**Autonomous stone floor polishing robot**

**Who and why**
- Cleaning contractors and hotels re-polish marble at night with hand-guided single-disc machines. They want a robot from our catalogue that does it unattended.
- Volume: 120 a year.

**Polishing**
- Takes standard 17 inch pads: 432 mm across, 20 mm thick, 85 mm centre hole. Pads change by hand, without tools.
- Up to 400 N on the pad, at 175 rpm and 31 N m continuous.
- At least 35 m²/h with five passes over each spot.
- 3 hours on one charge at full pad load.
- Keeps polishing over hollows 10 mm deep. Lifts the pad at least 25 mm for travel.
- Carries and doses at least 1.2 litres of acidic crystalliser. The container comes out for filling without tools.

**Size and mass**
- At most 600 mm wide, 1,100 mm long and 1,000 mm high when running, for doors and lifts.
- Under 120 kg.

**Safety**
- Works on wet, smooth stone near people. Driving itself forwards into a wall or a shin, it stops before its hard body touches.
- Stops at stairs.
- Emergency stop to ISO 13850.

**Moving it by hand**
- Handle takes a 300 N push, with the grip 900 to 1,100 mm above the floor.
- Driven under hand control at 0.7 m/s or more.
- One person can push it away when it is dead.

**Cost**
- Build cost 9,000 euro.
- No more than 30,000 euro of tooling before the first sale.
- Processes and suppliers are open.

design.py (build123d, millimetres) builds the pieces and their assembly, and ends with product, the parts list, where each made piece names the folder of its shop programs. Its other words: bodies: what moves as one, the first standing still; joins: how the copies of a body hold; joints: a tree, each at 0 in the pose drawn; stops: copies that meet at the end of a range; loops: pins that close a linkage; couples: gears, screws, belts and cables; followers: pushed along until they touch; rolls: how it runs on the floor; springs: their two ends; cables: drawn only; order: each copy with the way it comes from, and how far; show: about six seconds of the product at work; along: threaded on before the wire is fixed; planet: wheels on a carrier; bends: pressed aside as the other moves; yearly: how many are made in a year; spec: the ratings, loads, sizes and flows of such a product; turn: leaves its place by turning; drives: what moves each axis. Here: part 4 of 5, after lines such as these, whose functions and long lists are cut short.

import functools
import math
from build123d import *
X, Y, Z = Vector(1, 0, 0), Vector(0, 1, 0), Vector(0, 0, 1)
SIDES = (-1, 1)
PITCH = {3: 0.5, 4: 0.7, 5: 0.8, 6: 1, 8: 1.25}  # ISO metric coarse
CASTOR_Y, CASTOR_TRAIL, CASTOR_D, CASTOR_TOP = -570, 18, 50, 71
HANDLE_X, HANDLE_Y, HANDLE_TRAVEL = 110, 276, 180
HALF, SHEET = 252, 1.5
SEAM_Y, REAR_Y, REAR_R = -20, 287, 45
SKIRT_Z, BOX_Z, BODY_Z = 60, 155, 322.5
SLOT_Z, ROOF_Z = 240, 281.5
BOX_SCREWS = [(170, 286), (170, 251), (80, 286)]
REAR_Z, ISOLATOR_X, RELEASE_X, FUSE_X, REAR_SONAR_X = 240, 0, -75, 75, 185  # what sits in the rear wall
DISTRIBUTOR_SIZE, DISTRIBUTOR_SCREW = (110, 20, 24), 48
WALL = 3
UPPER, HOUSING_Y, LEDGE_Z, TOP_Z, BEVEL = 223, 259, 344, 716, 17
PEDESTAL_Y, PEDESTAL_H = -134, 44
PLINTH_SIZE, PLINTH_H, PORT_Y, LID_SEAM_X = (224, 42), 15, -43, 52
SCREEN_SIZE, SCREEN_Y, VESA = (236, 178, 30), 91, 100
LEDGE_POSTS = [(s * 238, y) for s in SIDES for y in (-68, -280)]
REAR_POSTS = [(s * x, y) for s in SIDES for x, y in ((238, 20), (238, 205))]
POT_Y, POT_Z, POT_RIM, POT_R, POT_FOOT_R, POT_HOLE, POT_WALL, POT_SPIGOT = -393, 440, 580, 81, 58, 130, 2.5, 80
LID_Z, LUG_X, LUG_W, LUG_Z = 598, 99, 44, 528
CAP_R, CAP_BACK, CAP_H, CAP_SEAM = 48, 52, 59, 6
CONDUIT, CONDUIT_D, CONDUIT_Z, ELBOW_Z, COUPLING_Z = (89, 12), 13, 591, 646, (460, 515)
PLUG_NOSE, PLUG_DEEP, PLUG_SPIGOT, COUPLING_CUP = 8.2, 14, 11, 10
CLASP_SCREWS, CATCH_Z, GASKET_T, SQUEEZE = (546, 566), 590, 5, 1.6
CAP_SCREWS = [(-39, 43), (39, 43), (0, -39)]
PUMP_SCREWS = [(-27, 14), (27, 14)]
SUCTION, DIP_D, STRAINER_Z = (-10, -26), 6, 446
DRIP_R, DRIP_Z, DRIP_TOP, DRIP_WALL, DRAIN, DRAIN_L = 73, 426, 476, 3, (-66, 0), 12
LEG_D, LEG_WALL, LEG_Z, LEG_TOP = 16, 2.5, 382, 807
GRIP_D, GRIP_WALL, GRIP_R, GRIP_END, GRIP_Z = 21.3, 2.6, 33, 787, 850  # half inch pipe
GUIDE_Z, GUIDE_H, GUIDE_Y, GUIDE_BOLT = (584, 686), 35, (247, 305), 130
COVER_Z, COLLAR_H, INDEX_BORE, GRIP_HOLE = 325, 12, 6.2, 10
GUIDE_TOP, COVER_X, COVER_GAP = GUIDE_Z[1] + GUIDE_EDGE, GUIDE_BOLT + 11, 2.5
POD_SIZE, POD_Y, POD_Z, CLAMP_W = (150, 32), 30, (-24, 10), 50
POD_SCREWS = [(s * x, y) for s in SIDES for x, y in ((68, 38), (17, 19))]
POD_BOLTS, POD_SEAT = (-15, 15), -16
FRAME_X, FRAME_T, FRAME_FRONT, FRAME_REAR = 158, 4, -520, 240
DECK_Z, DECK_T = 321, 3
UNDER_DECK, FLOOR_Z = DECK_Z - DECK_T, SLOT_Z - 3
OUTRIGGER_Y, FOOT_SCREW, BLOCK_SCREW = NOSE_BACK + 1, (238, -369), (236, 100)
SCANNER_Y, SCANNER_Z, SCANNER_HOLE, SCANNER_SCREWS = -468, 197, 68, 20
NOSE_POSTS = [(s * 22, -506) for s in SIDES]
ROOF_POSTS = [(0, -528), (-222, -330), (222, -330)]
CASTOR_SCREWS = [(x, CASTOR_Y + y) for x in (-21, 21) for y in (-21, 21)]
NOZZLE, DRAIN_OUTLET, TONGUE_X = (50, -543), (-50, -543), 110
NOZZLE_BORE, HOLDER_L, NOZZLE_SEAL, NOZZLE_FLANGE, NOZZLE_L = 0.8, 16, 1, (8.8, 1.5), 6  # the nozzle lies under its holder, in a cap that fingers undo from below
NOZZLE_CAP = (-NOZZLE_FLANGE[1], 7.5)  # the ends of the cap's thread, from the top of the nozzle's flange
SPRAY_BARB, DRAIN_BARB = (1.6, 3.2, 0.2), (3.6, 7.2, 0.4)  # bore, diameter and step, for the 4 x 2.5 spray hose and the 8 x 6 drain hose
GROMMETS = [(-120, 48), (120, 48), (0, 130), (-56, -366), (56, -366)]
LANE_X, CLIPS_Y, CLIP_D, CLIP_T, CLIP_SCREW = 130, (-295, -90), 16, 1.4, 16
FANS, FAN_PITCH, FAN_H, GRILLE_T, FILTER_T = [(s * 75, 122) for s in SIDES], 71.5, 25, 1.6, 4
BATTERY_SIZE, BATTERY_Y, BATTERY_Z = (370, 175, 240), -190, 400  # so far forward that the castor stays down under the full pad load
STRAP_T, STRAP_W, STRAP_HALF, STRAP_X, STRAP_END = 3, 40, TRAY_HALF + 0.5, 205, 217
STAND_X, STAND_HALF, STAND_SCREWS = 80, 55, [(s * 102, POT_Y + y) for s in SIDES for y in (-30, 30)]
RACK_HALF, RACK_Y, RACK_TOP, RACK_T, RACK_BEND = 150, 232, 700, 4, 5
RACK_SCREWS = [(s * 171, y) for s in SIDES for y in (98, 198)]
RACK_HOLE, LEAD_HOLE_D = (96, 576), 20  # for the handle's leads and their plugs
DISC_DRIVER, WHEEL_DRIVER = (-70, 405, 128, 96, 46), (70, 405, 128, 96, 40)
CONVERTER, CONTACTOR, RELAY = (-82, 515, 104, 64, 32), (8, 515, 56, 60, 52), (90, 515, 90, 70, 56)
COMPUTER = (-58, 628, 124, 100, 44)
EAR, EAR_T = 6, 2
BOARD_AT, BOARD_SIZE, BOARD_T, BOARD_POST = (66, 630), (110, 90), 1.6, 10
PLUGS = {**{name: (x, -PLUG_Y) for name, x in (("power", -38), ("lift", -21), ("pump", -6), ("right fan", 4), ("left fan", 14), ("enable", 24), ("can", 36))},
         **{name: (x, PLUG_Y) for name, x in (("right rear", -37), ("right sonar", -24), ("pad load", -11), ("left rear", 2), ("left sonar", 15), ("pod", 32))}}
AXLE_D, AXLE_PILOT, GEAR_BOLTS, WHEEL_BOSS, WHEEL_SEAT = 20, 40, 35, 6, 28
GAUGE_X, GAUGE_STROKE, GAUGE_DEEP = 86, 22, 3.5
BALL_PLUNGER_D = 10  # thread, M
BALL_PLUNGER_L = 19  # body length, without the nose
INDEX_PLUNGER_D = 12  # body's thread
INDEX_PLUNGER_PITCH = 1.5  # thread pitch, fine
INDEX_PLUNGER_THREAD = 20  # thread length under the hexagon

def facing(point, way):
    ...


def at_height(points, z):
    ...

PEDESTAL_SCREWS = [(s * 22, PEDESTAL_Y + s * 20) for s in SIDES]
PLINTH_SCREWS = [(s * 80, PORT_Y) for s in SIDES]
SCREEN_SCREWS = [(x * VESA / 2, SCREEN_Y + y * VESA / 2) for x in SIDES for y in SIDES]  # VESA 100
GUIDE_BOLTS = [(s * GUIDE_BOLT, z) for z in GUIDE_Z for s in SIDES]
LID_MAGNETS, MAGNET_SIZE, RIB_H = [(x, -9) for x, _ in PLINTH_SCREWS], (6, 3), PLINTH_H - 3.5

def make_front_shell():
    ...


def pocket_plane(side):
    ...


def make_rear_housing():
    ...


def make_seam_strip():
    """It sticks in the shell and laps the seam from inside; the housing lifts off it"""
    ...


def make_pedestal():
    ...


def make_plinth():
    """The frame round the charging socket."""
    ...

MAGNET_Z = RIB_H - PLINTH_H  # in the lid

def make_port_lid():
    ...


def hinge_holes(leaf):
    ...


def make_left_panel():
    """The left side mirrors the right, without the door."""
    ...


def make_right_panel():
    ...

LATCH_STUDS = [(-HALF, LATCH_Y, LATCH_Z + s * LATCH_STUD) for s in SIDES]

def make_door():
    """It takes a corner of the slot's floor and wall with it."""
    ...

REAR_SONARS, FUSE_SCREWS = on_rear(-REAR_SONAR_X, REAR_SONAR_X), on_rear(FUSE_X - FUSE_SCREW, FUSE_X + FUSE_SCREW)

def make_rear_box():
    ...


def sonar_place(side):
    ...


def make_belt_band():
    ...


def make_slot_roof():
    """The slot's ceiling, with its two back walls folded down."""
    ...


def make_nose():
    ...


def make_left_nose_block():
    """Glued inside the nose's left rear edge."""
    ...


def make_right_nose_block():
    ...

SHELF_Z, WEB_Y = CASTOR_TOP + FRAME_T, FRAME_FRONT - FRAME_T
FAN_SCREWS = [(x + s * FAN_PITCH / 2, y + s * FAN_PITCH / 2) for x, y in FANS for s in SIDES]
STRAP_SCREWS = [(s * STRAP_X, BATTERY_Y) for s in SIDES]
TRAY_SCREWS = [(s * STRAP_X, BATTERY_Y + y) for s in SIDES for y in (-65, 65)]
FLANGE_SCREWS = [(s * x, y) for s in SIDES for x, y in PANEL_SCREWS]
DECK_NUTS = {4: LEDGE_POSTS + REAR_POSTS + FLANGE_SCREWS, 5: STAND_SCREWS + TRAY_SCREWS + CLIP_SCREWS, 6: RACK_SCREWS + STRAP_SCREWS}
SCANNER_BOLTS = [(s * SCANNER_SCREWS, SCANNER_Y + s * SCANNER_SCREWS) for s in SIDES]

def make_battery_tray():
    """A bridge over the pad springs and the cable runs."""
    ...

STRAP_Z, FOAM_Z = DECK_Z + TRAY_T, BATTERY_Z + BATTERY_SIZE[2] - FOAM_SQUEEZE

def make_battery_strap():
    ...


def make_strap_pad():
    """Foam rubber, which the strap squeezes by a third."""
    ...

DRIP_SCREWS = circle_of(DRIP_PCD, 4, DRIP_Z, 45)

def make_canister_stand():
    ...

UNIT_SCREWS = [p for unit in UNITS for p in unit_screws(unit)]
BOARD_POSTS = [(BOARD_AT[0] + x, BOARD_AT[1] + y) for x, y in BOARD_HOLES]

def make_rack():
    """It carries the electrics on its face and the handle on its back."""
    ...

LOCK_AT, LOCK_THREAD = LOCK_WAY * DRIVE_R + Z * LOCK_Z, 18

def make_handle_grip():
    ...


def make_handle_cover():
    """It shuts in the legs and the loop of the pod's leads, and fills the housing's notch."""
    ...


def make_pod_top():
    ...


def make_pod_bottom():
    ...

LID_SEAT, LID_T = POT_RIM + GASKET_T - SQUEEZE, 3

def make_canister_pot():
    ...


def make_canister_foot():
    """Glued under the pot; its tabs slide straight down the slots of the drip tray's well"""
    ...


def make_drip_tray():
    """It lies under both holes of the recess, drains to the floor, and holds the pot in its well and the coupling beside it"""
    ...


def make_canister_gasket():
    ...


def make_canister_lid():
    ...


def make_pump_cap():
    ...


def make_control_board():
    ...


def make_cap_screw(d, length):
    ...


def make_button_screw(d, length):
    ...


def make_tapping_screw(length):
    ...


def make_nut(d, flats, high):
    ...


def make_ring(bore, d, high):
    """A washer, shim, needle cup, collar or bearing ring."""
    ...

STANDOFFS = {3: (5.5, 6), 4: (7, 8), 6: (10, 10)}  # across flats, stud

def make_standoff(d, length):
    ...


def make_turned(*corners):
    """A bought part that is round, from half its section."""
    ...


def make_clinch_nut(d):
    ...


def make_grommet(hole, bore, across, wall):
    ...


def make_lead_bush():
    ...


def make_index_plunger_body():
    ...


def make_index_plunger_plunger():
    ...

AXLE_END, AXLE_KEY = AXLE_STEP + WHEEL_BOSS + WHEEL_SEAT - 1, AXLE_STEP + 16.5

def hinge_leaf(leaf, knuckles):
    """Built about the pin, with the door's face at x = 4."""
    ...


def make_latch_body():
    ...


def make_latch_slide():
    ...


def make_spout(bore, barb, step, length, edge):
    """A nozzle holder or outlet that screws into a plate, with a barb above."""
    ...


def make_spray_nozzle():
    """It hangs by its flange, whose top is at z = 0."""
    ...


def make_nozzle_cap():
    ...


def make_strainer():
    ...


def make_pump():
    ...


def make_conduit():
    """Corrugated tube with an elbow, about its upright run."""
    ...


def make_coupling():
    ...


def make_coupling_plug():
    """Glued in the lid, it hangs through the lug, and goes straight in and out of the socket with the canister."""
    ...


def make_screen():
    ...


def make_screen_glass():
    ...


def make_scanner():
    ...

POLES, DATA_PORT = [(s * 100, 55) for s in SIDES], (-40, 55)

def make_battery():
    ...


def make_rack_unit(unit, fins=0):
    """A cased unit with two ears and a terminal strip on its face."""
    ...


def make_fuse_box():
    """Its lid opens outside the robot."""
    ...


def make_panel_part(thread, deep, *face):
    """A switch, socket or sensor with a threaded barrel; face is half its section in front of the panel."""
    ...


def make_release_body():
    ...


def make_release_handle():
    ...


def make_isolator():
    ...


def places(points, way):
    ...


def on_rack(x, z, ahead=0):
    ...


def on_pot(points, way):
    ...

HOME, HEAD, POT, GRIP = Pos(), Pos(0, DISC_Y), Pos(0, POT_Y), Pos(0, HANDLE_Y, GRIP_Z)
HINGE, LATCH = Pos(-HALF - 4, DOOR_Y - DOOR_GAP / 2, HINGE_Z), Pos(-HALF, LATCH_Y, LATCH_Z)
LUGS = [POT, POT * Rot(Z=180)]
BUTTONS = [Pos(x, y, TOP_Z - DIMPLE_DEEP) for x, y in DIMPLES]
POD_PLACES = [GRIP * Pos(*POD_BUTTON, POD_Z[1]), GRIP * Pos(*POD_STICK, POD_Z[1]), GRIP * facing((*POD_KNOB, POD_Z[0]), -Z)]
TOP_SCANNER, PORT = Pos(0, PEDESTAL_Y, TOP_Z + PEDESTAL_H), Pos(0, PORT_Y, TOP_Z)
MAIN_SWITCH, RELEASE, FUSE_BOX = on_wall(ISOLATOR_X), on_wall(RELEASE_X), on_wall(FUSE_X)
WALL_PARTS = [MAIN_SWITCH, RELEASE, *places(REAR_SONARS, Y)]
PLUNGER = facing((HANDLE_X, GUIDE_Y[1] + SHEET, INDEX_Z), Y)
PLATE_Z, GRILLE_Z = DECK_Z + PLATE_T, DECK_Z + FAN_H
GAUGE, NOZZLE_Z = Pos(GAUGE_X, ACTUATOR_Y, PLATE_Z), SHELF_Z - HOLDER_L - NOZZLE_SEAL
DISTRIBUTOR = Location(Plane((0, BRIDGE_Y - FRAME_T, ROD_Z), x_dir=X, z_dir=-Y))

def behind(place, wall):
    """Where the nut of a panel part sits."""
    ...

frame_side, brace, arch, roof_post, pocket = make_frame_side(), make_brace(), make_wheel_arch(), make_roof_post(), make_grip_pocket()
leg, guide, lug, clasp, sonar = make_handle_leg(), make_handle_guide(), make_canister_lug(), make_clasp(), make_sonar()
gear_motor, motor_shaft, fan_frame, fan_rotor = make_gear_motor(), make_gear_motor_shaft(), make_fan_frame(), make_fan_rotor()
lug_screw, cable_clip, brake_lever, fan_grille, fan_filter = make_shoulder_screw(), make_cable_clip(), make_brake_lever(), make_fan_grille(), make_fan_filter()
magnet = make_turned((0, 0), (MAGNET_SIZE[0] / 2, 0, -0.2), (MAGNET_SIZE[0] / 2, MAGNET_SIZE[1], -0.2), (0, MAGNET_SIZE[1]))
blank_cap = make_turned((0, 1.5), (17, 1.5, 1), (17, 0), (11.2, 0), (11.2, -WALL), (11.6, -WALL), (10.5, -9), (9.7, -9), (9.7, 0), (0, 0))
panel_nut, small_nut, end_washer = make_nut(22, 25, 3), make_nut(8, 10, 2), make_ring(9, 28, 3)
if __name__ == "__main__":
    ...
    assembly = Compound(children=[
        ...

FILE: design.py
        Pos(*NOZZLE, SHELF_Z) * make_spout(*SPRAY_BARB, HOLDER_L, 0.5),  # Nozzle holder, thread lock-1
        Pos(*NOZZLE, NOZZLE_Z - 0.1) * make_ring(3, NOZZLE_FLANGE[0], NOZZLE_SEAL + 0.2),  # Nozzle gasket-1
        Pos(*NOZZLE, NOZZLE_Z) * make_spray_nozzle(),  # Spray nozzle-1
        Pos(*NOZZLE, NOZZLE_Z) * make_nozzle_cap(),  # Nozzle cap-1
        Pos(*DRAIN_OUTLET, SHELF_Z) * make_spout(*DRAIN_BARB, 14, 2),  # Drain outlet-1
        Pos(0, SCANNER_Y, SCANNER_Z) * make_scanner(),  # Laser scanner-1
        *[place * make_button_screw(4, 10) for place in places(at_height(SCANNER_BOLTS, SCANNER_Z - FRAME_T), -Z)],  # Scanner screw

        Pos(0, BATTERY_Y, DECK_Z) * make_battery_tray(),  # Battery tray-1
        *[Pos(x, y, STRAP_Z) * make_button_screw(5, 8) for x, y in TRAY_SCREWS],  # Tray screw, thread lock
        Pos(0, BATTERY_Y, BATTERY_Z) * make_battery(),  # Battery-1
        Pos(0, BATTERY_Y, FOAM_Z) * make_strap_pad(),  # Strap pad-1
        Pos(0, BATTERY_Y, STRAP_Z) * make_battery_strap(),  # Battery strap-1
        *[Pos(x, y, STRAP_Z + STRAP_T) * make_cap_screw(6, 12) for x, y in STRAP_SCREWS],  # Strap screw, thread lock
        HOME * make_rack(),  # Rack-1
        *[Pos(x, y, DECK_Z + RACK_T) * make_cap_screw(6, 12) for x, y in RACK_SCREWS],  # Rack screw, thread lock
        *[on_rack(x, z) * make_clinch_nut(6) for x, z in GUIDE_BOLTS],  # Guide nut

        *[behind(on_rack(x, z), RACK_T) * make_clinch_nut(4) for x, z in UNIT_SCREWS],  # Unit nut
        *[behind(on_rack(x, z), RACK_T) * make_clinch_nut(3) for x, z in BOARD_POSTS],  # Board nut
        on_rack(*RACK_HOLE) * make_grommet(LEAD_HOLE_D, 15, 25, RACK_T),  # Rack grommet-1
        on_rack(*DISC_DRIVER[:2]) * make_rack_unit(DISC_DRIVER, 12),  # Disc driver-1
        on_rack(*WHEEL_DRIVER[:2]) * make_rack_unit(WHEEL_DRIVER, 12),  # Wheel driver-1
        on_rack(*CONVERTER[:2]) * make_rack_unit(CONVERTER, 10),  # Converter-1
        on_rack(*CONTACTOR[:2]) * make_rack_unit(CONTACTOR),  # Contactor-1
        on_rack(*RELAY[:2]) * make_rack_unit(RELAY),  # Safety relay-1
        on_rack(*COMPUTER[:2]) * make_rack_unit(COMPUTER, 16),  # Computer-1
        *[on_rack(x, z, EAR_T) * make_button_screw(4, 8) for x, z in UNIT_SCREWS],  # Unit screw, thread lock
        *[on_rack(x, z) * make_standoff(3, BOARD_POST) for x, z in BOARD_POSTS],  # Board standoff
        on_rack(*BOARD_AT, BOARD_POST) * make_control_board(),  # Control board-1
        *[on_rack(x, z, BOARD_POST + BOARD_T) * make_button_screw(3, 6) for x, z in BOARD_POSTS],  # Board screw
        *[Pos(x, y, DECK_Z) * fan_frame for x, y in FANS],  # Fan
        *[Pos(x, y, DECK_Z) * fan_rotor for x, y in FANS],  # Fan rotor
        *[Pos(x, y, GRILLE_Z) * fan_grille for x, y in FANS],  # Fan grille
        *[Pos(x, y, UNDER_DECK) * Rot(X=180) * fan_filter for x, y in FANS],  # Fan filter
        *[Pos(x, y, GRILLE_Z + GRILLE_T) * make_cap_screw(4, 40) for x, y in FAN_SCREWS],  # Fan screw
        *[place * make_nut(4, 7, 3.2) for place in places(at_height(FAN_SCREWS, UNDER_DECK - FILTER_T), -Z)],  # Fan nut, thread lock

        *[Pos(x, y, SCANNER_Z) * make_standoff(4, FLOOR_Z - SCANNER_Z) for x, y in NOSE_POSTS],  # Nose standoff
        HOME * make_nose(),  # Nose-1
        HOME * make_left_nose_block(),  # Left nose block-1
        HOME * make_right_nose_block(),  # Right nose block-1
        *[Pos(x, y, SLOT_Z) * make_button_screw(4, 10) for x, y in NOSE_POSTS],  # Nose screw
        *[facing((s * BLOCK_SCREW[0], OUTRIGGER_Y + 3, BLOCK_SCREW[1]), Y) * make_tapping_screw(13) for s in SIDES],  # Nose block screw
        HOME * make_belt_band(),  # Belt band-1
        HOME * make_slot_roof(),  # Slot roof-1
        *[Pos(x, y, ROOF_Z + SHEET) * roof_post for x, y in ROOF_POSTS],  # Roof post
        *[Pos(x, y, DECK_Z) * make_button_screw(4, 10) for x, y in ROOF_POSTS],  # Roof screw
        *[Location(sonar_place(s)) * sonar for s in SIDES],  # Ultrasonic sensor
        HOME * make_left_panel(),  # Left panel-1
        HOME * make_right_panel(),  # Right panel-1
        *[Pos(x, y, BODY_Z) * make_button_screw(4, 8) for x, y in FLANGE_SCREWS],  # Panel screw
        *[facing((s * FOOT_SCREW[0], FOOT_SCREW[1], SKIRT_Z), -Z) * make_button_screw(4, 8) for s in SIDES],  # Panel foot screw
        HOME * make_door(),  # Door-1
        HINGE * hinge_leaf(1, ((-21.5, -7.2), (7.2, 21.5))),  # Hinge fixed leaf-1
        HINGE * hinge_leaf(-1, ((-7, 7),)),  # Hinge door leaf-1
        *[place * Pos(0, 0, 2) * make_button_screw(3, 6) for place in places(hinge_holes(1) + hinge_holes(-1), -X)],  # Hinge screw
        *[behind(place, SHEET) * make_clinch_nut(3) for place in places(hinge_holes(1) + hinge_holes(-1), -X)],  # Hinge nut
        *[place * make_turned((0, 0), (1.5, 0), (1.5, 10, -0.3), (0, 10)) for place in places(LATCH_STUDS, X)],  # Latch stud
        LATCH * make_latch_body(),  # Latch body-1
        LATCH * make_latch_slide(),  # Latch slide-1
        *[place * Pos(0, 0, SHEET + 2) * make_nut(3, 5.5, 2.4) for place in places(LATCH_STUDS, X)],  # Latch nut
        HOME * make_rear_box(),  # Rear box-1
        *[facing((s * HALF, y, z), s * X) * make_button_screw(5, 8) for s in SIDES for y, z in BOX_SCREWS],  # Rear box screw
        MAIN_SWITCH * make_isolator(),  # Battery isolator-1
        RELEASE * make_release_body(),  # Brake release-1
        RELEASE * make_release_handle(),  # Brake release handle-1
        *[place * make_panel_part(22, 30, (13, 0), (13, 3, 1), (0, 3)) for place in places(REAR_SONARS, Y)],  # Rear ultrasonic sensor
        FUSE_BOX * make_fuse_box(),  # Fuse box-1
        *[behind(place, SHEET) * make_clinch_nut(4) for place in places(FUSE_SCREWS, Y)],  # Fuse box nut
        *[place * Pos(0, 0, 3) * make_button_screw(4, 8) for place in places(FUSE_SCREWS, Y)],  # Fuse box screw

        *[Pos(x, y, DECK_Z) * make_standoff(4, LEDGE_Z - WALL - DECK_Z) for x, y in LEDGE_POSTS + REAR_POSTS],  # Ledge standoff
        *[Pos(x, y, LEDGE_Z) * make_button_screw(4, 10) for x, y in LEDGE_POSTS],  # Shell screw
        *[Pos(x, y, LEDGE_Z) * make_button_screw(4, 10) for x, y in REAR_POSTS],  # Housing screw
        HOME * make_front_shell(),  # Front shell-1
        Pos(0, PEDESTAL_Y, TOP_Z) * make_pedestal(),  # Pedestal-1
        PORT * make_plinth(),  # Plinth-1
        *[place * make_tapping_screw(13) for place in places(at_height(PEDESTAL_SCREWS + PLINTH_SCREWS, TOP_Z - WALL), -Z)],  # Deck fitting screw
        PORT * Pos(0, 0, PLINTH_H) * make_port_lid(),  # Port lid-1
        *[PORT * Pos(x, y, z) * magnet for z in (RIB_H - MAGNET_SIZE[1], PLINTH_H + MAGNET_Z) for x, y in LID_MAGNETS],  # Lid magnet
        TOP_SCANNER * make_panel_part(16, 12, (24, 0), (24, 2, -0.5), (17, 2), (17, 15, 1), (0, 15)),  # Top scanner-1
        behind(TOP_SCANNER, 2.5) * make_nut(16, 19, 2.5),  # Top scanner nut-1
        PORT * make_panel_part(22, 24, (14, 0), (14, 9, 1), (10, 9), (10, 1), (0, 1)),  # Charging socket-1
        *[place * blank_cap for place in BUTTONS[:2]],  # Blank cap
        BUTTONS[2] * make_panel_part(22, 45, (14.7, 0), (14.7, 3.5, 1), (0, 3.5)),  # Emergency stop-1
        BUTTONS[2] * make_turned((0, 3.5), (9, 3.5), (9, 8.5), (19.5, 8.5, 2), (19.5, 20.5, 4), (0, 21.5)),  # Emergency stop head-1
        BUTTONS[3] * make_panel_part(22, 36, (13, 0), (13, 3, 1), (11, 3), (11, 6, 1), (0, 6)),  # Start button-1
        *[behind(place, wall) * panel_nut for place, wall in ((BUTTONS[2], WALL), (BUTTONS[3], WALL), (PORT, WALL), *[(part, SHEET) for part in WALL_PARTS])],  # Panel nut
        HOME * make_rear_housing(),  # Rear housing-1
        HOME * make_seam_strip(),  # Seam strip-1
        *[Location(pocket_plane(s).offset(-WALL)) * pocket for s in SIDES],  # Grip pocket
        Pos(0, SCREEN_Y, TOP_Z) * make_screen(),  # Touch screen-1
        Pos(0, SCREEN_Y, TOP_Z + SCREEN_SIZE[2] - 1.5) * make_screen_glass(),  # Touch screen glass-1
        *[place * make_button_screw(4, 10) for place in places(at_height(SCREEN_SCREWS, TOP_Z - WALL), -Z)],  # Screen screw

        Pos(0, POT_Y, DECK_Z) * make_canister_stand(),  # Canister stand-1
        *[Pos(x, y, DECK_Z + SHEET) * make_button_screw(5, 8) for x, y in STAND_SCREWS],  # Stand screw
        POT * make_drip_tray(),  # Drip tray-1
        *[place * make_tapping_screw(13) for place in on_pot([p - Z * SHEET for p in DRIP_SCREWS], -Z)],  # Drip tray screw
        POT * Pos(*CONDUIT, 0) * make_coupling(),  # Canister coupling-1
        POT * make_canister_pot(),  # Canister pot-1
        POT * make_canister_foot(),  # Canister foot-1
        *[place * lug for place in LUGS],  # Canister lug
        POT * Pos(0, 0, POT_RIM - SQUEEZE / 2) * make_canister_gasket(),  # Canister gasket-1
        POT * make_canister_lid(),  # Canister lid-1
        *[place * Pos(LUG_X, 0, 0) * clasp for place in LUGS],  # Clasp
        *[place * facing((LUG_X + 1.2, 0, z), X) * make_tapping_screw(13) for place in LUGS for z in CLASP_SCREWS],  # Clasp screw
        POT * Pos(0, 0, LID_Z) * make_pump(),  # Dosing pump-1
        *[place * make_tapping_screw(13) for place in on_pot(at_height(PUMP_SCREWS, LID_Z + 2.5), Z)],  # Pump screw
        POT * Pos(*SUCTION, STRAINER_Z) * make_ring(4, DIP_D, LID_Z - STRAINER_Z),  # Dip tube-1
        POT * Pos(*SUCTION, STRAINER_Z) * make_strainer(),  # Strainer-1
        POT * make_pump_cap(),  # Pump cap-1
        *[place * make_tapping_screw(13) for place in on_pot(at_height(CAP_SCREWS, LID_Z - LID_T), -Z)],  # Pump cap screw
        POT * Pos(*CONDUIT, 0) * make_coupling_plug(),  # Coupling plug-1
        POT * Pos(*CONDUIT, 0) * make_conduit(),  # Conduit-1
        POT * facing((CAP_R - 2.5, CONDUIT[1], ELBOW_Z), -X) * make_nut(10, 13, 2.5),  # Conduit nut-1

        *[facing((x, RACK_Y, z), Y) * make_standoff(6, GUIDE_Y[0] - RACK_Y) for x, z in GUIDE_BOLTS],  # Guide standoff
        *[Pos(0, HANDLE_Y, z) * Rot(Y=over) * guide for z, over in zip(GUIDE_Z, (0, 180))],  # Handle guide
        HOME * make_handle_cover(),  # Handle cover-1
        *[facing((x, GUIDE_Y[1] + SHEET, z), Y) * make_cap_screw(6, 70) for x, z in GUIDE_BOLTS],  # Guide screw, thread lock
        *[Pos(s * HANDLE_X, HANDLE_Y, 0) * leg for s in SIDES],  # Handle leg
        *[Pos(s * HANDLE_X, HANDLE_Y, z) * make_ring(LEG_D, 28, COLLAR_H) for z in (LEG_Z, GUIDE_TOP) for s in SIDES],  # Stop collar
        Pos(-HANDLE_X, HANDLE_Y, LEG_Z) * make_lead_bush(),  # Lead bush-1
        GRIP * facing((0, GRIP_D / 2, 0), Y) * make_grommet(GRIP_HOLE, 7.5, GRIP_HOLE + 3, 4),  # Grip grommet-1
        GRIP * make_handle_grip(),  # Handle grip-1
        PLUNGER * make_index_plunger_body(),  # Index plunger-1
        PLUNGER * make_index_plunger_plunger(),  # Index plunger pin-1
        GRIP * make_pod_top(),  # Pod top-1
        GRIP * make_pod_bottom(),  # Pod bottom-1
        *[GRIP * place * make_tapping_screw(32) for place in places(at_height(POD_SCREWS, POD_Z[0]), -Z)],  # Pod screw
        *[GRIP * facing((x, 0, POD_SEAT), -Z) * make_button_screw(3, 10) for x in POD_BOLTS],  # Pod seat screw
        POD_PLACES[0] * make_panel_part(8, 14, (5, 0), (5, 1.5), (4.5, 1.5), (4.5, 8, 1), (0, 8)),  # Pod button-1
        POD_PLACES[1] * make_panel_part(12, 18, (7.5, 0), (7.5, 2, -1), (2.5, 2), (2.5, 9), (7, 11), (7, 13, 0.8), (0, 13)),  # Thumb stick-1
        POD_PLACES[2] * make_panel_part(8, 12, (5.5, 0), (5.5, 10, 1), (0, 10)),  # Speed knob-1
        *[behind(place, 2.5) * small_nut for place in POD_PLACES[::2]],  # Pod nut
        behind(POD_PLACES[1], 2.5) * make_nut(12, 14, 2),  # Thumb stick nut-1
    ])


def copies(name, count):
    return [f"{name}-{k + 1}" for k in range(count)]


def one(*names):
    return [f"{name}-1" for name in names]


def made(material, finish, *names):
    return {name: {"folder": name.lower().replace(" ", "_"), "material": material, "finish": finish} for name in names}


def bought(what, material, finish, grams, *threads, **more):
    return {"bought": what, "material": material, "finish": finish, "grams": grams, **({"threads": [t for each in threads for t in each]} if threads else {}), **more}


def standard(what, finish, *names):
    return {name: {"bought": what, "finish": finish} for name in names}


def thread(male, d, z0, z1, points=((0, 0),), pitch=None):
    return [{"male": male, "d": d, "pitch": pitch or PITCH[d], "from": [x, y, z0], "to": [x, y, z1]} for x, y in points]


def standoff(d, length):
    flats, stud = STANDOFFS[d]
    return bought(f"brass standoff M{d} x {length}, male and female", "brass", "brass", round(0.0068 * flats**2 * length, 1),
                  thread(True, d, -1, -stud), thread(False, d, length, length - 2 * d))


def panel_nut_of(d, pitch, flats, high):
    return bought(f"thin panel nut M{d}x{pitch}, hexagon {flats}, {high} thick, brass", "brass", "nickel", round(0.0084 * (0.866 * flats**2 - 0.785 * d**2) * high, 1), thread(False, d, 0, high, pitch=pitch))


def barrel(d, pitch, length=12):
    return thread(True, d, -0.5, -length, pitch=pitch)


def joint(name, kind, on, moves, at, axis, **more):
    return {"name": name, "type": kind, "on": on, "moves": moves, "at": list(at), "axis": list(axis), **more}


def put(way, travel, *names):
    return {"put": [n for each in names for n in ([each] if isinstance(each, str) else each)], "from": list(way), "travel": travel}


def build(name, first, *steps):
    return {"group": name, "steps": [{"put": first if isinstance(first, list) else [first]}, *steps]}


def pairs(firsts, seconds, how):
    return [[a, b, how] for a, b in zip(firsts, seconds if isinstance(seconds, list) else [seconds] * len(firsts))]


def cable(d, colour, *stations):
    """Stations are points on the frame, or (body, point)."""
    bodies, points = zip(*[(s[0], Vector(s[1])) if isinstance(s[0], str) else ("frame", Vector(s)) for s in stations])
    legs = [(b - a).normalized() for a, b in zip(points, points[1:])]
    ways = [(a + b).normalized() for a, b in zip(legs[:1] + legs, legs + legs[-1:])]
    return {"d": d, "finish": f"{colour} rubber", "through": [[body, list(p), list(way)] for body, p, way in zip(bodies, points, ways)]}


def into(unit, along, clear=30):
    """The last two stations of a cable that ends on a unit's terminal strip."""
    x, z, _, h, deep = unit
    return [(x + along, RACK_Y - RACK_T - deep - ahead, z - h / 2 + 12) for ahead in (clear, 0)]


def into_board(plug):
    return [tuple((on_rack(*BOARD_AT, BOARD_POST + ahead) * Pos(*PLUGS[plug])).position) for ahead in (40, BOARD_T + 7)]


def jumper(d, colour, start, end, y):
    """A loop in front of the rack, from one terminal to another."""
    a, b = Vector(start[0]), Vector(end[0])
    return cable(d, colour, *start[::-1], ((a.X + b.X) / 2, y, (a.Z + b.Z) / 2), *end)


def up_through(grommet, dx=0, dy=0):
    x, y = GROMMETS[grommet]
    return [(x + dx, y + dy, z) for z in (UNDER_DECK - 8, DECK_Z + 14)]


def lane(side, place):
    """Cables from the front run back under the battery, through two clips; place is a cable's spot in them."""
    x, z = side * LANE_X + place[0], DECK_Z + CLIP_T + CLIP_D / 2 + place[1]
    return [*[(x, y + end, z) for y in CLIPS_Y for end in (-8, 8)], (x - side * 8, -40, z + 14), (x - side * 30, 20, z + 75 + 5 * place[1])]


def down_conduit(aside):
    """From the pump cap to the coupling's plug."""
    x, y = CONDUIT[0], POT_Y + CONDUIT[1] + aside
    return [(u, y, z) for u, z in ((CAP_R - 8, ELBOW_Z), (CAP_R + 8, ELBOW_Z), (x - 20, ELBOW_Z), (x - 8, ELBOW_Z), (x - 2, ELBOW_Z - 2), (x, ELBOW_Z - 8), (x, ELBOW_Z - 20), (x, LID_Z), (x, CONDUIT_Z - COUPLING_CUP))]


def from_coupling(aside):
    return [(CONDUIT[0], POT_Y + CONDUIT[1] + aside, z) for z in (COUPLING_Z[0] + COUPLING_CUP, DRIP_Z + 10, DRIP_Z - 6)]


def from_pod(start, aside):
    """A lead from the pod, through the grip and down the right leg, round its loop in the handle's cover, and in through the rack."""
    y, (hole_x, hole_z) = HANDLE_Y + aside, RACK_HOLE
    in_pod = [*[(x, HANDLE_Y + back, GRIP_Z + rise) for x, back, rise in start], (aside, HANDLE_Y + 18, GRIP_Z), (aside, HANDLE_Y + 8, GRIP_Z)]
    in_tube = [(-20, y, GRIP_Z), (GRIP_R - HANDLE_X, y, GRIP_Z), (-100, y, 840), *[(-HANDLE_X, y, z) for z in (GRIP_Z - GRIP_R, GRIP_END, 420, LEG_Z - 4)], (-94, y + 4, 362)]
    return [*[("handle", p) for p in in_pod + in_tube], (-76, y + 6, 385), (-56, y + 4, 470), (0, 258 + aside, 520), (70, 244 + aside, 556),
            *[(hole_x + aside, u, hole_z) for u in (RACK_Y + 2, 200)]]


def from_wall(x, deep, rise=0):
    """The first two stations of a cable that leaves a part in the rear wall."""
    return [(x, REAR_Y - deep - ahead, REAR_Z + rise) for ahead in (0, 35)]


def into_port(x):
    return [tuple((DISTRIBUTOR * Pos(x, 0, DISTRIBUTOR_SIZE[1] + ahead)).position) for ahead in (22, 0)]


def on_bumper(*points):
    return [("bumper", tuple(p)) for p in points]


def from_nose(side, dx, dy, place):
    x, y = GROMMETS[3 + (side > 0)]
    return [*up_through(3 + (side > 0), dx, dy), (x + dx + side * 6, -346, 354 + dy), (side * 96, -328, 348 + place[1]), (side * 124 + place[0], -320, 333 + place[1]), *lane(side, place)]


STEEL, STRONG_STEEL, ALUMINIUM, ALUMINIUM_SHEET = "mild steel S235", "structural steel S355", "aluminium 6061-T6", "aluminium 5052-H32"
GREY_PAINT, BLACK_PAINT, GREY, BLACK, WHITE = "#3b3b3d paint", "#2a2a2c paint", "#3b3b3d plastic", "#2a2a2c plastic", "#f2f2f2 plastic"
ZINC, DARK, STAINLESS = "zinc steel", "blackened steel", "stainless steel"
DISC_MOTOR = "frameless brushless motor 115 x 50, 48 V, 8.2 N m at 700 rpm, with Hall sensors and thermistor"
WHEEL_MOTOR = "brushless planetary gear motor 48 V 150 W, 30:1, 17 N m, with encoder and spring brake 1 N m with hand release"
ACTUATOR = "electric linear actuator 12 V, 1500 N, 6 mm/s, stroke 75, with potentiometer"
TWIN_CASTOR = "twin wheel swivel castor 50 mm, polyurethane, 100 kg, tapped plate"
STOP_BUTTON = "emergency stop button 22 mm, 40 mm low head, twist release, 2 NC"
TOUCH_PANEL = "touch screen 10 inch, 12 V 8 W, VESA 100"
INDEX_PLUNGER, BALL_PLUNGER = "index plunger M12x1.5, pin 6, travel 6, no rest position", "ball plunger M10 x 19, slot, stainless steel, 20 to 40 N"
OUTPUT_BEARING, ROTOR_BEARING = "BEARING 6205 2RS", "BEARING 6204 2RS"
BRAKE_RELEASE = "twist-to-lock T-handle for a Bowden cable, stroke 14, with switch 1 NC, 22 mm panel hole"
SPINDLE_LOCK, GAUGE_UNIT = "push-to-lock spring pin M8x1, pin 4, travel 6, stainless steel", "spring-return plunger position sensor M18, 12 V, stroke 22"
SHOULDER_SCREW = bought("shoulder screw 8 x 10, M6, ISO 7379, stainless A2", "stainless steel 304", STAINLESS, 11.1, thread(True, 6, -2.6, -11))
SMALL_CIRCLIP = bought("circlip DIN 471, 12 x 1", "spring steel", DARK, 0.5, flexible=True)
FAN, NEEDLE = "fan 12 V 2 W, 80 x 80 x 25", "needle bearing HK1012, 10 x 14 x 12"
STOP_HINGE, FLUSH_LATCH = "zinc die-cast stop hinge 43 x 40, opens 110 degrees", "flush slide latch 38 x 27, sprung"
SIX_KEY = "parallel key DIN6885 A 6 x 6 x 28, steel C45"
END_WASHER = "washer DIN 440 M8, 9 x 28 x 3"
POLE_Y, POLE_Z = BATTERY_Y + POLES[0][1], BATTERY_Z + BATTERY_SIZE[2] + 6
MINUS, PLUS, BATTERY_DATA = ([(x, POLE_Y + 7, POLE_Z), (x, POLE_Y + 42, POLE_Z - 1)] for x, _ in [*POLES, DATA_PORT])
DECK_NUT_COPIES = [name for size, at in DECK_NUTS.items() for name in copies(f"Deck nut M{size}", len(at))]
WELDED_ON_SIDES = one("Right outrigger", "Left outrigger")
MOVING_PINS = [f"{name}-{k}" for name in ("Link pin", "Link shim", "Link circlip", "Link screw, thread lock") for k in range(5, 9)] + copies("Link shim", 16)[12:]
WHEELS = (("right", 1, -X), ("left", 2, X))
FORKS, PIVOT_SCREWS, PIVOT_CLIPS = one("Right bumper fork", "Left bumper fork"), copies("Bumper screw, thread lock", 4)[2:], copies("Bumper circlip", 4)[2:]
ROTOR_RINGS, OUTPUT_RINGS = ([[f"{name} bearing {ring} ring-{k}" for ring in ("inner", "outer")] for k in (1, 2)] for name in ("Rotor", "Output"))


def pin_steps(k, way):
    """Bush, shims, pin and circlip of one link eye; the pin comes from way."""
    return [put(way, 20, f"Link bush-{k}"), put(way, 10, f"Link shim-{k}"), put(way, 25, f"Link pin-{k}"), put(-way, 10, f"Link shim-{k + 8}"), put(-way, 10, f"Link circlip-{k}")]


def link_steps(k):
    out = X * (-1) ** k
    return pin_steps(k, out) + pin_steps(k + 4, -out)


product = {
    "name": "Autonomous stone floor polishing robot",
    "yearly": 120,
    "pieces": {
        **made(STEEL, BLACK_PAINT, "Deck", "Brace", "Wheel arch", "Left outrigger", "Right outrigger", "Battery tray", "Battery strap", "Canister stand", "Cradle", "Lift link", "Tie tube", "Handle grip",
               "Bumper bridge", "Sensor tab"),
        **made(STEEL, GREY_PAINT, "Left slot floor", "Right slot floor", "Belt band", "Slot roof", "Roof post", "Left panel", "Right panel", "Door", "Rear box"),
        **made(STEEL, ZINC, "Spring plate", "Right bumper fork", "Left bumper fork"),
        **made(STRONG_STEEL, BLACK_PAINT, "Frame side", "Castor bridge", "Handle leg"),
        **made(STRONG_STEEL, GREY_PAINT, "Bumper rail", "Bumper plate"),
        **made("stainless steel 316", STAINLESS, "Clutch plate", "Pad hub"),  # they run in the acid
        **made("stainless steel 304", STAINLESS, "Bumper rod"),
        **made(ALUMINIUM_SHEET, "aluminium", "Rack"),
        **made(ALUMINIUM_SHEET, BLACK_PAINT, "Handle cover"),
        **made("ABS", WHITE, "Front shell"),
        **made("resin", WHITE, "Pedestal", "Plinth"),
        **made("ABS", GREY, "Rear housing", "Nose", "Grip pocket", "Left nose block", "Right nose block"),
        **made("ABS", BLACK, "Pad driver", "Canister pot", "Canister lug"),
        **made("resin", BLACK, "Pod top", "Pod bottom", "Pump cap", "Port lid", "Canister lid", "Canister foot", "Drip tray"),
        **made(ALUMINIUM, "aluminium", "Gear housing", "Motor housing", "End bell", "Clevis"),
        **made(ALUMINIUM, "#8d959b paint", "Wheel centre"),
        **made("aluminium 3003-H14", GREY_PAINT, "Disc guard"),
        **made("steel C45", "bright steel", "Planet carrier", "Rotor shaft", "Bearing spacer"),
        **made("steel C45", ZINC, "Link pin", "Spring post", "Bumper post"),
        **made("case-hardening steel 16MnCr5", "bright steel", "Sun gear", "Planet gear", "Planet pin"),
        **made("alloy steel 42CrMo4", DARK, "Ring gear"),
        **made("acetal (POM)", BLACK, "Pad retainer", "Handle guide", "Rear roller"),
        **made("rubber", "#929a9f rubber", "Tyre"),
        **made("rubber EPDM", "black rubber", "Pad cushion"),  # 40 Shore A
        **made("foam", "black rubber", "Strap pad", "Canister gasket"),  # closed-cell EPDM
        **made("spring steel", ZINC, "Pad spring", "Bumper spring"),
        **made("FR4", "green", "Control board"),

        **standard("ISO4762 M4x40", ZINC, "Fan screw"),
        **standard("ISO4762 M5x10", ZINC, "Castor screw, thread lock"),
        **standard("ISO4762 M5x16", ZINC, "End bell screw, thread lock"),
        **standard("ISO4762 M5x45", ZINC, "Ring gear screw, thread lock"),
        **standard("ISO4762 M6x12", ZINC, "Link screw, thread lock", "Strap screw, thread lock", "Rack screw, thread lock"),
        **standard("ISO4762 M6x16", ZINC, "Gear motor screw, thread lock", "Post screw, thread lock", "Clevis screw, thread lock"),
        **standard("ISO4762 M6x70", DARK, "Guide screw, thread lock"),
        **standard("ISO4762 M8x20", DARK, "Wheel screw, thread lock"),
        **standard("ISO4762 M8x20 A4", STAINLESS, "Hub screw, thread lock"),
        **standard("ISO7380 M3x6", ZINC, "Board screw", "Hinge screw"),
        **standard("ISO7380 M3x10", DARK, "Pod seat screw"),
        **standard("ISO7380 M4x8", ZINC, "Unit screw, thread lock", "Panel screw", "Panel foot screw", "Distributor screw, thread lock", "Fuse box screw"),
        **standard("ISO7380 M4x10", ZINC, "Scanner screw", "Roof screw", "Screen screw", "Shell screw"),
        **standard("ISO7380 M4x10", DARK, "Nose screw", "Housing screw"),
        **standard("ISO7380 M5x8", DARK, "Rear box screw", "Stand screw", "Clip screw", "Tray screw, thread lock"),
        **standard("ISO7380 M6x16 A4", STAINLESS, "Bumper screw, thread lock"),
        **standard("ISO7380 M6x20 A4", STAINLESS, "Guard screw, thread lock"),
        **standard("TAPPING 3.5x13", DARK, "Nose block screw", "Deck fitting screw"),
        **standard("TAPPING 3.5x13 A4", STAINLESS, "Clasp screw", "Pump screw", "Pump cap screw", "Drip tray screw", "Retainer screw"),  # the liquid is acid
        **standard("TAPPING 3.5x32", DARK, "Pod screw"),
        **standard("CLINCH M3", ZINC, "Board nut", "Hinge nut"),
        **standard("CLINCH M4", ZINC, "Deck nut M4", "Panel foot nut", "Unit nut", "Fuse box nut"),
        **standard("CLINCH M5", ZINC, "Deck nut M5", "Rear box nut"),
        **standard("CLINCH M6", ZINC, "Deck nut M6", "Guide nut"),
        **standard("STUD M3x10", GREY_PAINT, "Latch stud"),
        **standard("ISO4032 M3", ZINC, "Latch nut"),
        **standard("ISO4032 M4", ZINC, "Fan nut, thread lock"),
        **standard("ISO4032 M6 stainless", STAINLESS, "Pad driver nut, thread lock", "Roller nut, thread lock"),
        **standard("DIN6799 5", DARK, "Clevis clip"),
        **standard("GLAND M16", BLACK, "Motor gland"),
        **standard("MAGNET 6x3", "nickel", "Lid magnet"),
        "Output bearing outer ring": bought(OUTPUT_BEARING, "bearing steel 100Cr6", "bright steel", 85), "Output bearing inner ring": bought(OUTPUT_BEARING, "bearing steel 100Cr6", "bright steel", 45),
        "Rotor bearing outer ring": bought(ROTOR_BEARING, "bearing steel 100Cr6", "bright steel", 72), "Rotor bearing inner ring": bought(ROTOR_BEARING, "bearing steel 100Cr6", "bright steel", 35),
        "Drive lug, thread lock": SHOULDER_SCREW, "Pad driver screw": SHOULDER_SCREW, "Roller screw": SHOULDER_SCREW,
        "Spindle lock, thread lock": bought(SPINDLE_LOCK, "stainless steel 303", STAINLESS, 8, thread(True, 8, -1, -LOCK_THREAD, pitch=1)),
        "Spindle lock pin": bought(SPINDLE_LOCK, "stainless steel 420, hardened", STAINLESS, 10),
        "Ball plunger, thread lock": bought(BALL_PLUNGER, "stainless steel 303", STAINLESS, 8.9, thread(True, BALL_PLUNGER_D, -BALL_PLUNGER_L, 0, pitch=1.5)),
        "Detent ball": bought(BALL_PLUNGER, "stainless steel 420, hardened", STAINLESS, 0.9),
        "Board standoff": standoff(3, BOARD_POST), "Ledge standoff": standoff(4, 20), "Nose standoff": standoff(4, 40), "Guide standoff": standoff(6, GUIDE_Y[0] - RACK_Y),
        "Pod nut": panel_nut_of(8, 0.75, 10, 2), "Thumb stick nut": panel_nut_of(12, 0.75, 14, 2), "Top scanner nut": panel_nut_of(16, 1, 19, 2.5),
        "Panel nut": panel_nut_of(22, 1, 25, 3), "Conduit nut": panel_nut_of(10, 1, 13, 2.5),
        "Clevis pin": bought("grooved clevis pin 6 x 38 with head, for a DIN 6799 clip", "steel", ZINC, 9.5),
        "Wheel washer": bought(END_WASHER, "steel", DARK, 13), "Hub washer": bought(f"{END_WASHER}, stainless A4", "stainless steel 316", STAINLESS, 13),
        "Wheel key": bought(SIX_KEY, "steel C45", "bright steel", 7.5), "Hub key": bought(SIX_KEY, "steel C45", "bright steel", 7.5),
        "Sun key": bought("parallel key DIN6885 A 5 x 5 x 12, steel C45", "steel C45", "bright steel", 2.1),
        "Bore circlip": bought("circlip DIN 472, 52 x 2", "spring steel", DARK, 8.8, flexible=True),
        "Sun circlip": bought("circlip DIN 471, 15 x 1", "spring steel", DARK, 0.7, flexible=True),
        "Link circlip": SMALL_CIRCLIP, "Bumper circlip": SMALL_CIRCLIP,
        "Link shim": bought("shim ring 12 x 18 x 1.5, steel, DIN 988", "steel", ZINC, 1.7),
        "Bumper bush": bought("nylon snap bush for a 16 mm hole, bore 12.5, 4 mm panel", "pa66", BLACK, 1.2),
        "Seam strip": bought("self-adhesive sealing strip 16 x 1.5", "rubber EPDM", "black rubber", 32),
        "Link bush": bought("flanged polymer bush 12 x 14 x 9", "filled pa6 with solid lubricant", "dark grey plastic", 0.8),
        "Planet shim": bought("shim ring 10 x 16 x 1, steel, DIN 988", "steel", "bright steel", 1),
        "Needle bearing cup": bought(NEEDLE, "case-hardened sheet steel", "bright steel", 2.6),
        "Needle bearing cage": bought(NEEDLE, "bearing steel 100Cr6 needles in a steel cage", "bright steel", 2.2),
        "Shaft seal": bought("rotary shaft seal 35 x 52 x 7, type A, nbr", "rubber NBR", "black rubber", 14),
        "Wave washer": bought("wave spring washer for bearing 6204, 46.6 x 39.2 x 0.6, 90 N", "spring steel", "bright steel", 2.3, flexible=True),
        **{name: bought(f"rubber grommet for a {hole} mm hole, {hole} x {bore}, {wall} mm panel", "rubber", "black rubber", grams, flexible=True)
           for name, hole, bore, wall, grams in (("Grommet", 30, 24, 3, 4.5), ("Motor grommet", 40, 32, 3, 7), ("Rack grommet", 20, 15, 4, 2), ("Grip grommet", GRIP_HOLE, 7.5, 4, 0.5))},
        "Lead bush": bought("rubber cord grip bush for an 11 mm bore, two cables 3 and 3.5", "rubber", "black rubber", 1.3),
        "Cable clip": bought("nylon P-clip 16 mm, 12 wide, M5, black", "pa6", BLACK, 1.6),
        "Blank cap": bought("blanking plug for a 22.5 mm hole, flat head 34", "pa66", "#d8d8d8 plastic", 3),
        "Stop collar": bought("slit clamp collar 16 x 28 x 12", "steel", DARK, 38),
        "Index plunger": bought(INDEX_PLUNGER, "zinc steel", ZINC, 16, thread(True, INDEX_PLUNGER_D, -1, -INDEX_PLUNGER_THREAD, pitch=INDEX_PLUNGER_PITCH)),
        "Index plunger pin": bought(INDEX_PLUNGER, "steel pin, blackened, with a pa6 knob", BLACK, 16),
        "Hinge fixed leaf": bought(STOP_HINGE, "zinc", BLACK_PAINT, 18), "Hinge door leaf": bought(STOP_HINGE, "zinc", BLACK_PAINT, 14),
        "Latch body": bought(FLUSH_LATCH, "PC-ABS", GREY, 10), "Latch slide": bought(FLUSH_LATCH, "PC-ABS", BLACK, 5),
        "Clasp": bought("toggle latch 54 x 20, wire bail, 300 N", "steel", BLACK_PAINT, 14),
        "Castor plate": bought(TWIN_CASTOR, "steel", ZINC, 130, thread(False, 5, CASTOR_TOP, CASTOR_TOP - 5, [(x, y - CASTOR_Y) for x, y in CASTOR_SCREWS])),
        "Castor fork": bought(TWIN_CASTOR, "steel", "#e2663a paint", 120), "Castor wheel": bought(TWIN_CASTOR, "polyurethane", "#e2663a plastic", 45),
        "Hook face": bought("self-adhesive hook face for a 17 inch pad driver", "PA6", BLACK, 90),
        "Polishing pad": bought("diamond polishing pad 17 inch, 432 x 20, centre hole 85", "felt", GREY, 260),
        "Conduit": bought("corrugated conduit 13 mm with elbow and gland", "PA6", BLACK, 9,
                          [{"male": True, "d": 10, "pitch": 1, "from": [CAP_R - CONDUIT[0], 0, ELBOW_Z], "to": [CAP_R - CONDUIT[0] - 6, 0, ELBOW_Z]}]),
        "Canister coupling": bought("socket of a self-sealing push-pull coupling 13 mm, for one 4 mm hose and two contacts; it lets go at 20 N", "ABS", BLACK, 8),
        "Coupling plug": bought("long plug for a self-sealing push-pull coupling 13 mm, for one 4 mm hose and two contacts", "ABS", BLACK, 10),
        "Strainer": bought("foot strainer 12 mm with a barb for 4 mm hose", "PP", WHITE, 1),
        "Dip tube": bought("hose 6 x 4", "silicone", "clear", 3),
        "Nozzle holder, thread lock": bought("nozzle holder M10x1 with check valve and barb for hose 4 x 2.5", "PP", BLACK, 3, barrel(10, 1, HOLDER_L)),

        "Nozzle gasket": bought("flat gasket 3 x 8.8 x 1.2, EPDM", "rubber EPDM", "black rubber", 0.1),
        "Spray nozzle": bought("flat fan nozzle tip with flange, 360 ml/min at 1.5 bar", "PP", BLACK, 0.2),
        "Nozzle cap": bought("fluted nozzle cap M10x1, for fingers", "PP", BLACK, 1.2, thread(False, 10, *NOZZLE_CAP[::-1], pitch=1)),
        "Drain outlet": bought("hose barb M10x1 for 6 mm hose", "PP", BLACK, 2, barrel(10, 1, 10)),

        "Disc motor stator": bought(DISC_MOTOR, "laminated silicon steel", "steel", 1097), "Disc motor windings": bought(DISC_MOTOR, "copper, potted", "copper", 370),
        "Disc motor Hall board": bought(DISC_MOTOR, "glass-epoxy board", "green", 5), "Disc motor rotor": bought(DISC_MOTOR, "steel ring with neodymium magnets", "nickel", 683),
        "Wheel gear motor": bought(WHEEL_MOTOR, "aluminium and steel", BLACK_PAINT, 3385, thread(False, 6, 0, -15, [(x * GEAR_BOLTS, y * GEAR_BOLTS) for x in SIDES for y in SIDES])),
        "Wheel motor shaft": bought(WHEEL_MOTOR, "steel", "bright steel", 165, thread(False, 8, AXLE_END, AXLE_END - 19)),
        "Brake lever": bought(WHEEL_MOTOR, "steel", ZINC, 15),
        "Brake release": bought(BRAKE_RELEASE, "PA6", BLACK, 30, barrel(22, 1)), "Brake release handle": bought(BRAKE_RELEASE, "steel rod with a pa6 handle", "#e8c020 plastic", 25),
        "Lift actuator": bought(ACTUATOR, "aluminium and zinc", "aluminium", 710), "Lift actuator rod": bought(ACTUATOR, "stainless steel", "chrome", 250),
        "Dosing pump": bought("diaphragm dosing pump 12 V 5 W, 400 ml/min at 2 bar, PP and EPDM, with suppressor", "PP and steel", BLACK, 110),
        "Fan": bought(FAN, "pbt, glass-filled", BLACK, 44), "Fan rotor": bought(FAN, "pbt, glass-filled", "dark grey plastic", 30),
        "Fan grille": bought("wire finger guard 80 x 80", "steel", "chrome", 14), "Fan filter": bought("filter guard 80 x 80 with washable mat", "PP", BLACK, 14),
        "Battery": bought("lithium iron phosphate battery 48 V 50 Ah, 2560 Wh, with protection board, thermistor and CAN", "steel case", "#23324a paint", 23500),
        "Fuse box": bought("panel fuse box 58 V with sealed lid, main fuse 50 A, charging fuse 20 A and blocking diode", "PA6", BLACK, 110),
        "Battery isolator": bought("battery isolator switch 60 V 63 A, 22 mm panel hole", "PA6", "red plastic", 60, barrel(22, 1)),
        "Contactor": bought("DC contactor 60 V 80 A with precharge and mirror contact, coil 12 V 4 W with suppressor", "PA6", BLACK, 250),
        "Safety relay": bought("configurable two-channel safety relay 12 V, 16 inputs, one for a switching strip, contacts 6 A, 6 safe outputs", "PA6", "#e8c020 plastic", 330),
        "Converter": bought("DC converter 48 V to 12 V, 15 A, fused", "aluminium", "aluminium", 300),
        "Disc driver": bought("brushless motor driver 48 V, 25 A, peak 50 A, CAN, Hall input, safe torque off", "aluminium", BLACK_PAINT, 620),
        "Wheel driver": bought("dual brushless servo driver 48 V, 2 x 10 A, CAN, encoder inputs, brake outputs, safe torque off, safe direction and safely limited speed", "aluminium", BLACK_PAINT, 540),
        "Computer": bought("fanless navigation computer 12 V 25 W with inertial sensor and CAN", "aluminium", "aluminium", 650),
        "Touch screen": bought(TOUCH_PANEL, "aluminium", BLACK_PAINT, 1050, thread(False, 4, 0, 9, [(x, y - SCREEN_Y) for x, y in SCREEN_SCREWS])),
        "Touch screen glass": bought(TOUCH_PANEL, "glass", "#55585c plastic", 90),
        "Laser scanner": bought("laser scanner 2D, 25 m, 12 V 3 W", "PC", BLACK, 190, thread(False, 4, 0, 8, [(x, y - SCANNER_Y) for x, y in SCANNER_BOLTS])),
        "Top scanner": bought("laser scanner 360 degrees, 12 m, USB, M16 stud", "PC", BLACK, 40, barrel(16, 1, 11)),
        "Ultrasonic sensor": bought("sealed ultrasonic sensor 12 V, oval face 50 x 26", "ABS", GREY, 25),
        "Rear ultrasonic sensor": bought("sealed ultrasonic sensor 12 V, 22 mm panel hole", "ABS", GREY, 20, barrel(22, 1)),
        "Sensor distributor": bought("sealed distributor for five sensors, M8 sockets, with trunk cable", "PBT", BLACK, 60),
        "Drop sensor": bought("photoelectric drop sensor M18, 12 V", "brass", "nickel", 45, barrel(18, 1, 7)),
        "Pad load sensor": bought(GAUGE_UNIT, "brass", "nickel", 45, barrel(18, 1, GAUGE_DEEP)), "Pad load sensor plunger": bought(GAUGE_UNIT, "stainless steel 303", STAINLESS, 5),
        "Bumper strip": bought("safety switching strip 18 x 7 with soft end pieces, self-adhesive, switches at 10 N", "rubber EPDM", "#3b3b3d rubber", 85),
        "Emergency stop": bought(STOP_BUTTON, "PA6", BLACK, 42, barrel(22, 1)), "Emergency stop head": bought(STOP_BUTTON, "PA6", "#d2232a plastic", 12),
        "Start button": bought("push button 22 mm, momentary, 1 NO", "PA6", BLACK, 25, barrel(22, 1)),
        "Charging socket": bought("sealed charging socket 22 mm, 60 V 20 A, with pilot contacts", "PA6", BLACK, 25, barrel(22, 1)),
        "Pod button": bought("hold-to-run push button 8 mm, momentary, two channels, 2 NO", "PA6", "#d2232a plastic", 4, barrel(8, 0.75, 8)),
        "Thumb stick": bought("thumb stick 12 mm, two axes, 3.3 V", "PA6", BLACK, 8, barrel(12, 0.75, 8)),
        "Speed knob": bought("potentiometer 10k with knob, 8 mm bush", "PA6", BLACK, 5, barrel(8, 0.75, 8)),
    },
    "bodies": {
        "frame": ["Deck-1"],
        **{f"{side} wheel": [f"{name}-{k}" for name in ("Wheel motor shaft", "Wheel key", "Wheel centre", "Tyre", "Wheel washer", "Wheel screw, thread lock")] for side, k, _ in WHEELS},
        **{f"{side} brake lever": [f"Brake lever-{k}"] for side, k, _ in WHEELS},
        "brake release": ["Brake release handle-1"],
        **{f"{side} bumper rod": [FORKS[k - 1], *[f"{name}-{k}" for name in ("Bumper rod", "Bumper screw, thread lock", "Bumper circlip")]] for side, k, _ in WHEELS},
        "bumper": [*one("Bumper rail", "Bumper strip"), *copies("Drop sensor", 4), *copies("Bumper plate", 2), *copies("Bumper post", 2), *PIVOT_SCREWS, *PIVOT_CLIPS],
        "castor": ["Castor fork-1"],
        **{f"{side} castor wheel": [f"Castor wheel-{k}"] for side, k, _ in WHEELS},
        **{f"{side} roller": [f"Rear roller-{k}"] for side, k, _ in WHEELS},
        "lower links": ["Lift link-1", "Lift link-2", "Tie tube-1", "Link bush-1", "Link bush-2", "Link bush-5", "Link bush-6"],
        **{f"{side} upper link": [f"Lift link-{k + 2}", f"Link bush-{k + 2}", f"Link bush-{k + 6}"] for side, k, _ in WHEELS},
        "head": [*one("Cradle", "Disc guard", "Gear housing", "Shaft seal", "Bore circlip", "Ring gear", "Motor housing", "Disc motor stator", "Disc motor windings", "Disc motor Hall board",
                      "Wave washer", "End bell", "Motor gland", "Clevis", "Clevis pin", "Clevis clip", "Spindle lock, thread lock"), *MOVING_PINS,
                 *copies("Guard screw, thread lock", 8), *copies("Ring gear screw, thread lock", 6),
                 *copies("End bell screw, thread lock", 6), *copies("Output bearing outer ring", 2), *copies("Rotor bearing outer ring", 2)],
        "disc": [*one("Planet carrier", "Bearing spacer", "Hub key", "Pad hub", "Hub washer", "Hub screw, thread lock", "Ball plunger, thread lock"), *copies("Drive lug, thread lock", 3),
                 *copies("Output bearing inner ring", 2), *copies("Planet pin", 3), *copies("Planet shim", 3), *copies("Needle bearing cage", 3)],
        "spindle lock": ["Spindle lock pin-1"],
        "clutch": ["Clutch plate-1", *copies("Pad driver screw", 3), *copies("Pad driver nut, thread lock", 3)],
        "pad": [*one("Pad driver", "Pad cushion", "Hook face", "Polishing pad", "Pad retainer"), *copies("Retainer screw", 3)],
        "detent": ["Detent ball-1"],
        "rotor": [*one("Rotor shaft", "Disc motor rotor", "Sun gear", "Sun key", "Sun circlip"), *copies("Rotor bearing inner ring", 2)],
        **{f"planet {k}": [f"Planet gear-{k}", f"Needle bearing cup-{k}"] for k in (1, 2, 3)},
        "spring plate": ["Spring plate-1", "Clevis-2", "Clevis pin-2", "Clevis clip-2", "Pad load sensor-1", *copies("Clevis screw, thread lock", 2)],
        "sensor plunger": ["Pad load sensor plunger-1"],
        "actuator": ["Lift actuator-1"],
        "actuator rod": ["Lift actuator rod-1"],
        "door": ["Door-1", "Hinge door leaf-1", "Hinge screw-3", "Hinge screw-4", "Hinge nut-3", "Hinge nut-4", "Latch body-1", *copies("Latch stud", 2), *copies("Latch nut", 2)],
        "latch": ["Latch slide-1"],
        "handle": [*one("Handle grip", "Pod top", "Pod bottom", "Pod button", "Thumb stick", "Speed knob", "Thumb stick nut", "Lead bush", "Grip grommet"), *copies("Handle leg", 2), *copies("Stop collar", 4),
                   *copies("Pod screw", 4), *copies("Pod seat screw", 2), *copies("Pod nut", 2)],
        "plunger": ["Index plunger pin-1"],
    },
    "joins": [
        *pairs(copies("Frame side", 2) + copies("Brace", 2), "Deck-1", "weld"),
        *[join for across in ("Castor bridge-1", "Bumper bridge-1", *copies("Brace", 2)) for join in pairs(copies("Frame side", 2), across, "weld")],
        *pairs(copies("Wheel arch", 2) + copies("Sensor tab", 2), copies("Frame side", 2) * 2, "weld"),
        *pairs(WELDED_ON_SIDES, copies("Frame side", 2), "weld"),
        *pairs(one("Right slot floor", "Left slot floor"), WELDED_ON_SIDES, "weld"),
        *pairs(copies("Bumper plate", 2), "Bumper rail-1", "weld"), ["Bumper strip-1", "Bumper rail-1", "glue"],
        *pairs(copies("Bumper bush", 4), one("Castor bridge", "Castor bridge", "Bumper bridge", "Bumper bridge"), "snap"),
        *pairs(["Belt band-1", *copies("Roof post", 3)], "Slot roof-1", "weld"),
        *pairs(copies("Lift link", 2), "Tie tube-1", "weld"),
        *pairs(copies("Handle leg", 2), "Handle grip-1", "weld"),
        *pairs(DECK_NUT_COPIES + copies("Rear box nut", 6), "Deck-1", "press"), *pairs(copies("Panel foot nut", 2), WELDED_ON_SIDES, "press"),
        *pairs(copies("Guide nut", 4) + copies("Unit nut", 12) + copies("Board nut", 4), "Rack-1", "press"), *pairs(copies("Fuse box nut", 2), "Rear box-1", "press"),
        *pairs(copies("Hinge nut", 2), "Right panel-1", "press"), *pairs(["Hinge nut-3", "Hinge nut-4", *copies("Latch stud", 2)], "Door-1", "press"),
        *pairs(copies("Link bush", 8), copies("Lift link", 4) * 2, "press"),
        *pairs(copies("Planet pin", 3) + copies("Output bearing inner ring", 2), "Planet carrier-1", "press"),
        *pairs(copies("Needle bearing cup", 3), copies("Planet gear", 3), "press"),
        *pairs(copies("Rotor bearing inner ring", 2), "Rotor shaft-1", "press"),
        ["Shaft seal-1", "Gear housing-1", "press"], ["Polishing pad-1", "Pad retainer-1", "press"],
        ["Output bearing outer ring-2", "Gear housing-1", "glue"], ["Rotor bearing outer ring-2", "End bell-1", "glue"],  # retaining compound; each shaft's other bearing floats
        ["Disc motor stator-1", "Motor housing-1", "glue"], ["Disc motor rotor-1", "Rotor shaft-1", "glue"], *pairs(one("Hook face", "Pad cushion"), "Pad driver-1", "glue"),
        *pairs(copies("Tyre", 2), copies("Wheel centre", 2), "glue"),
        *pairs(one("Left nose block", "Right nose block"), "Nose-1", "glue"),
        *pairs(copies("Grip pocket", 2), "Rear housing-1", "glue"), ["Seam strip-1", "Front shell-1", "glue"],
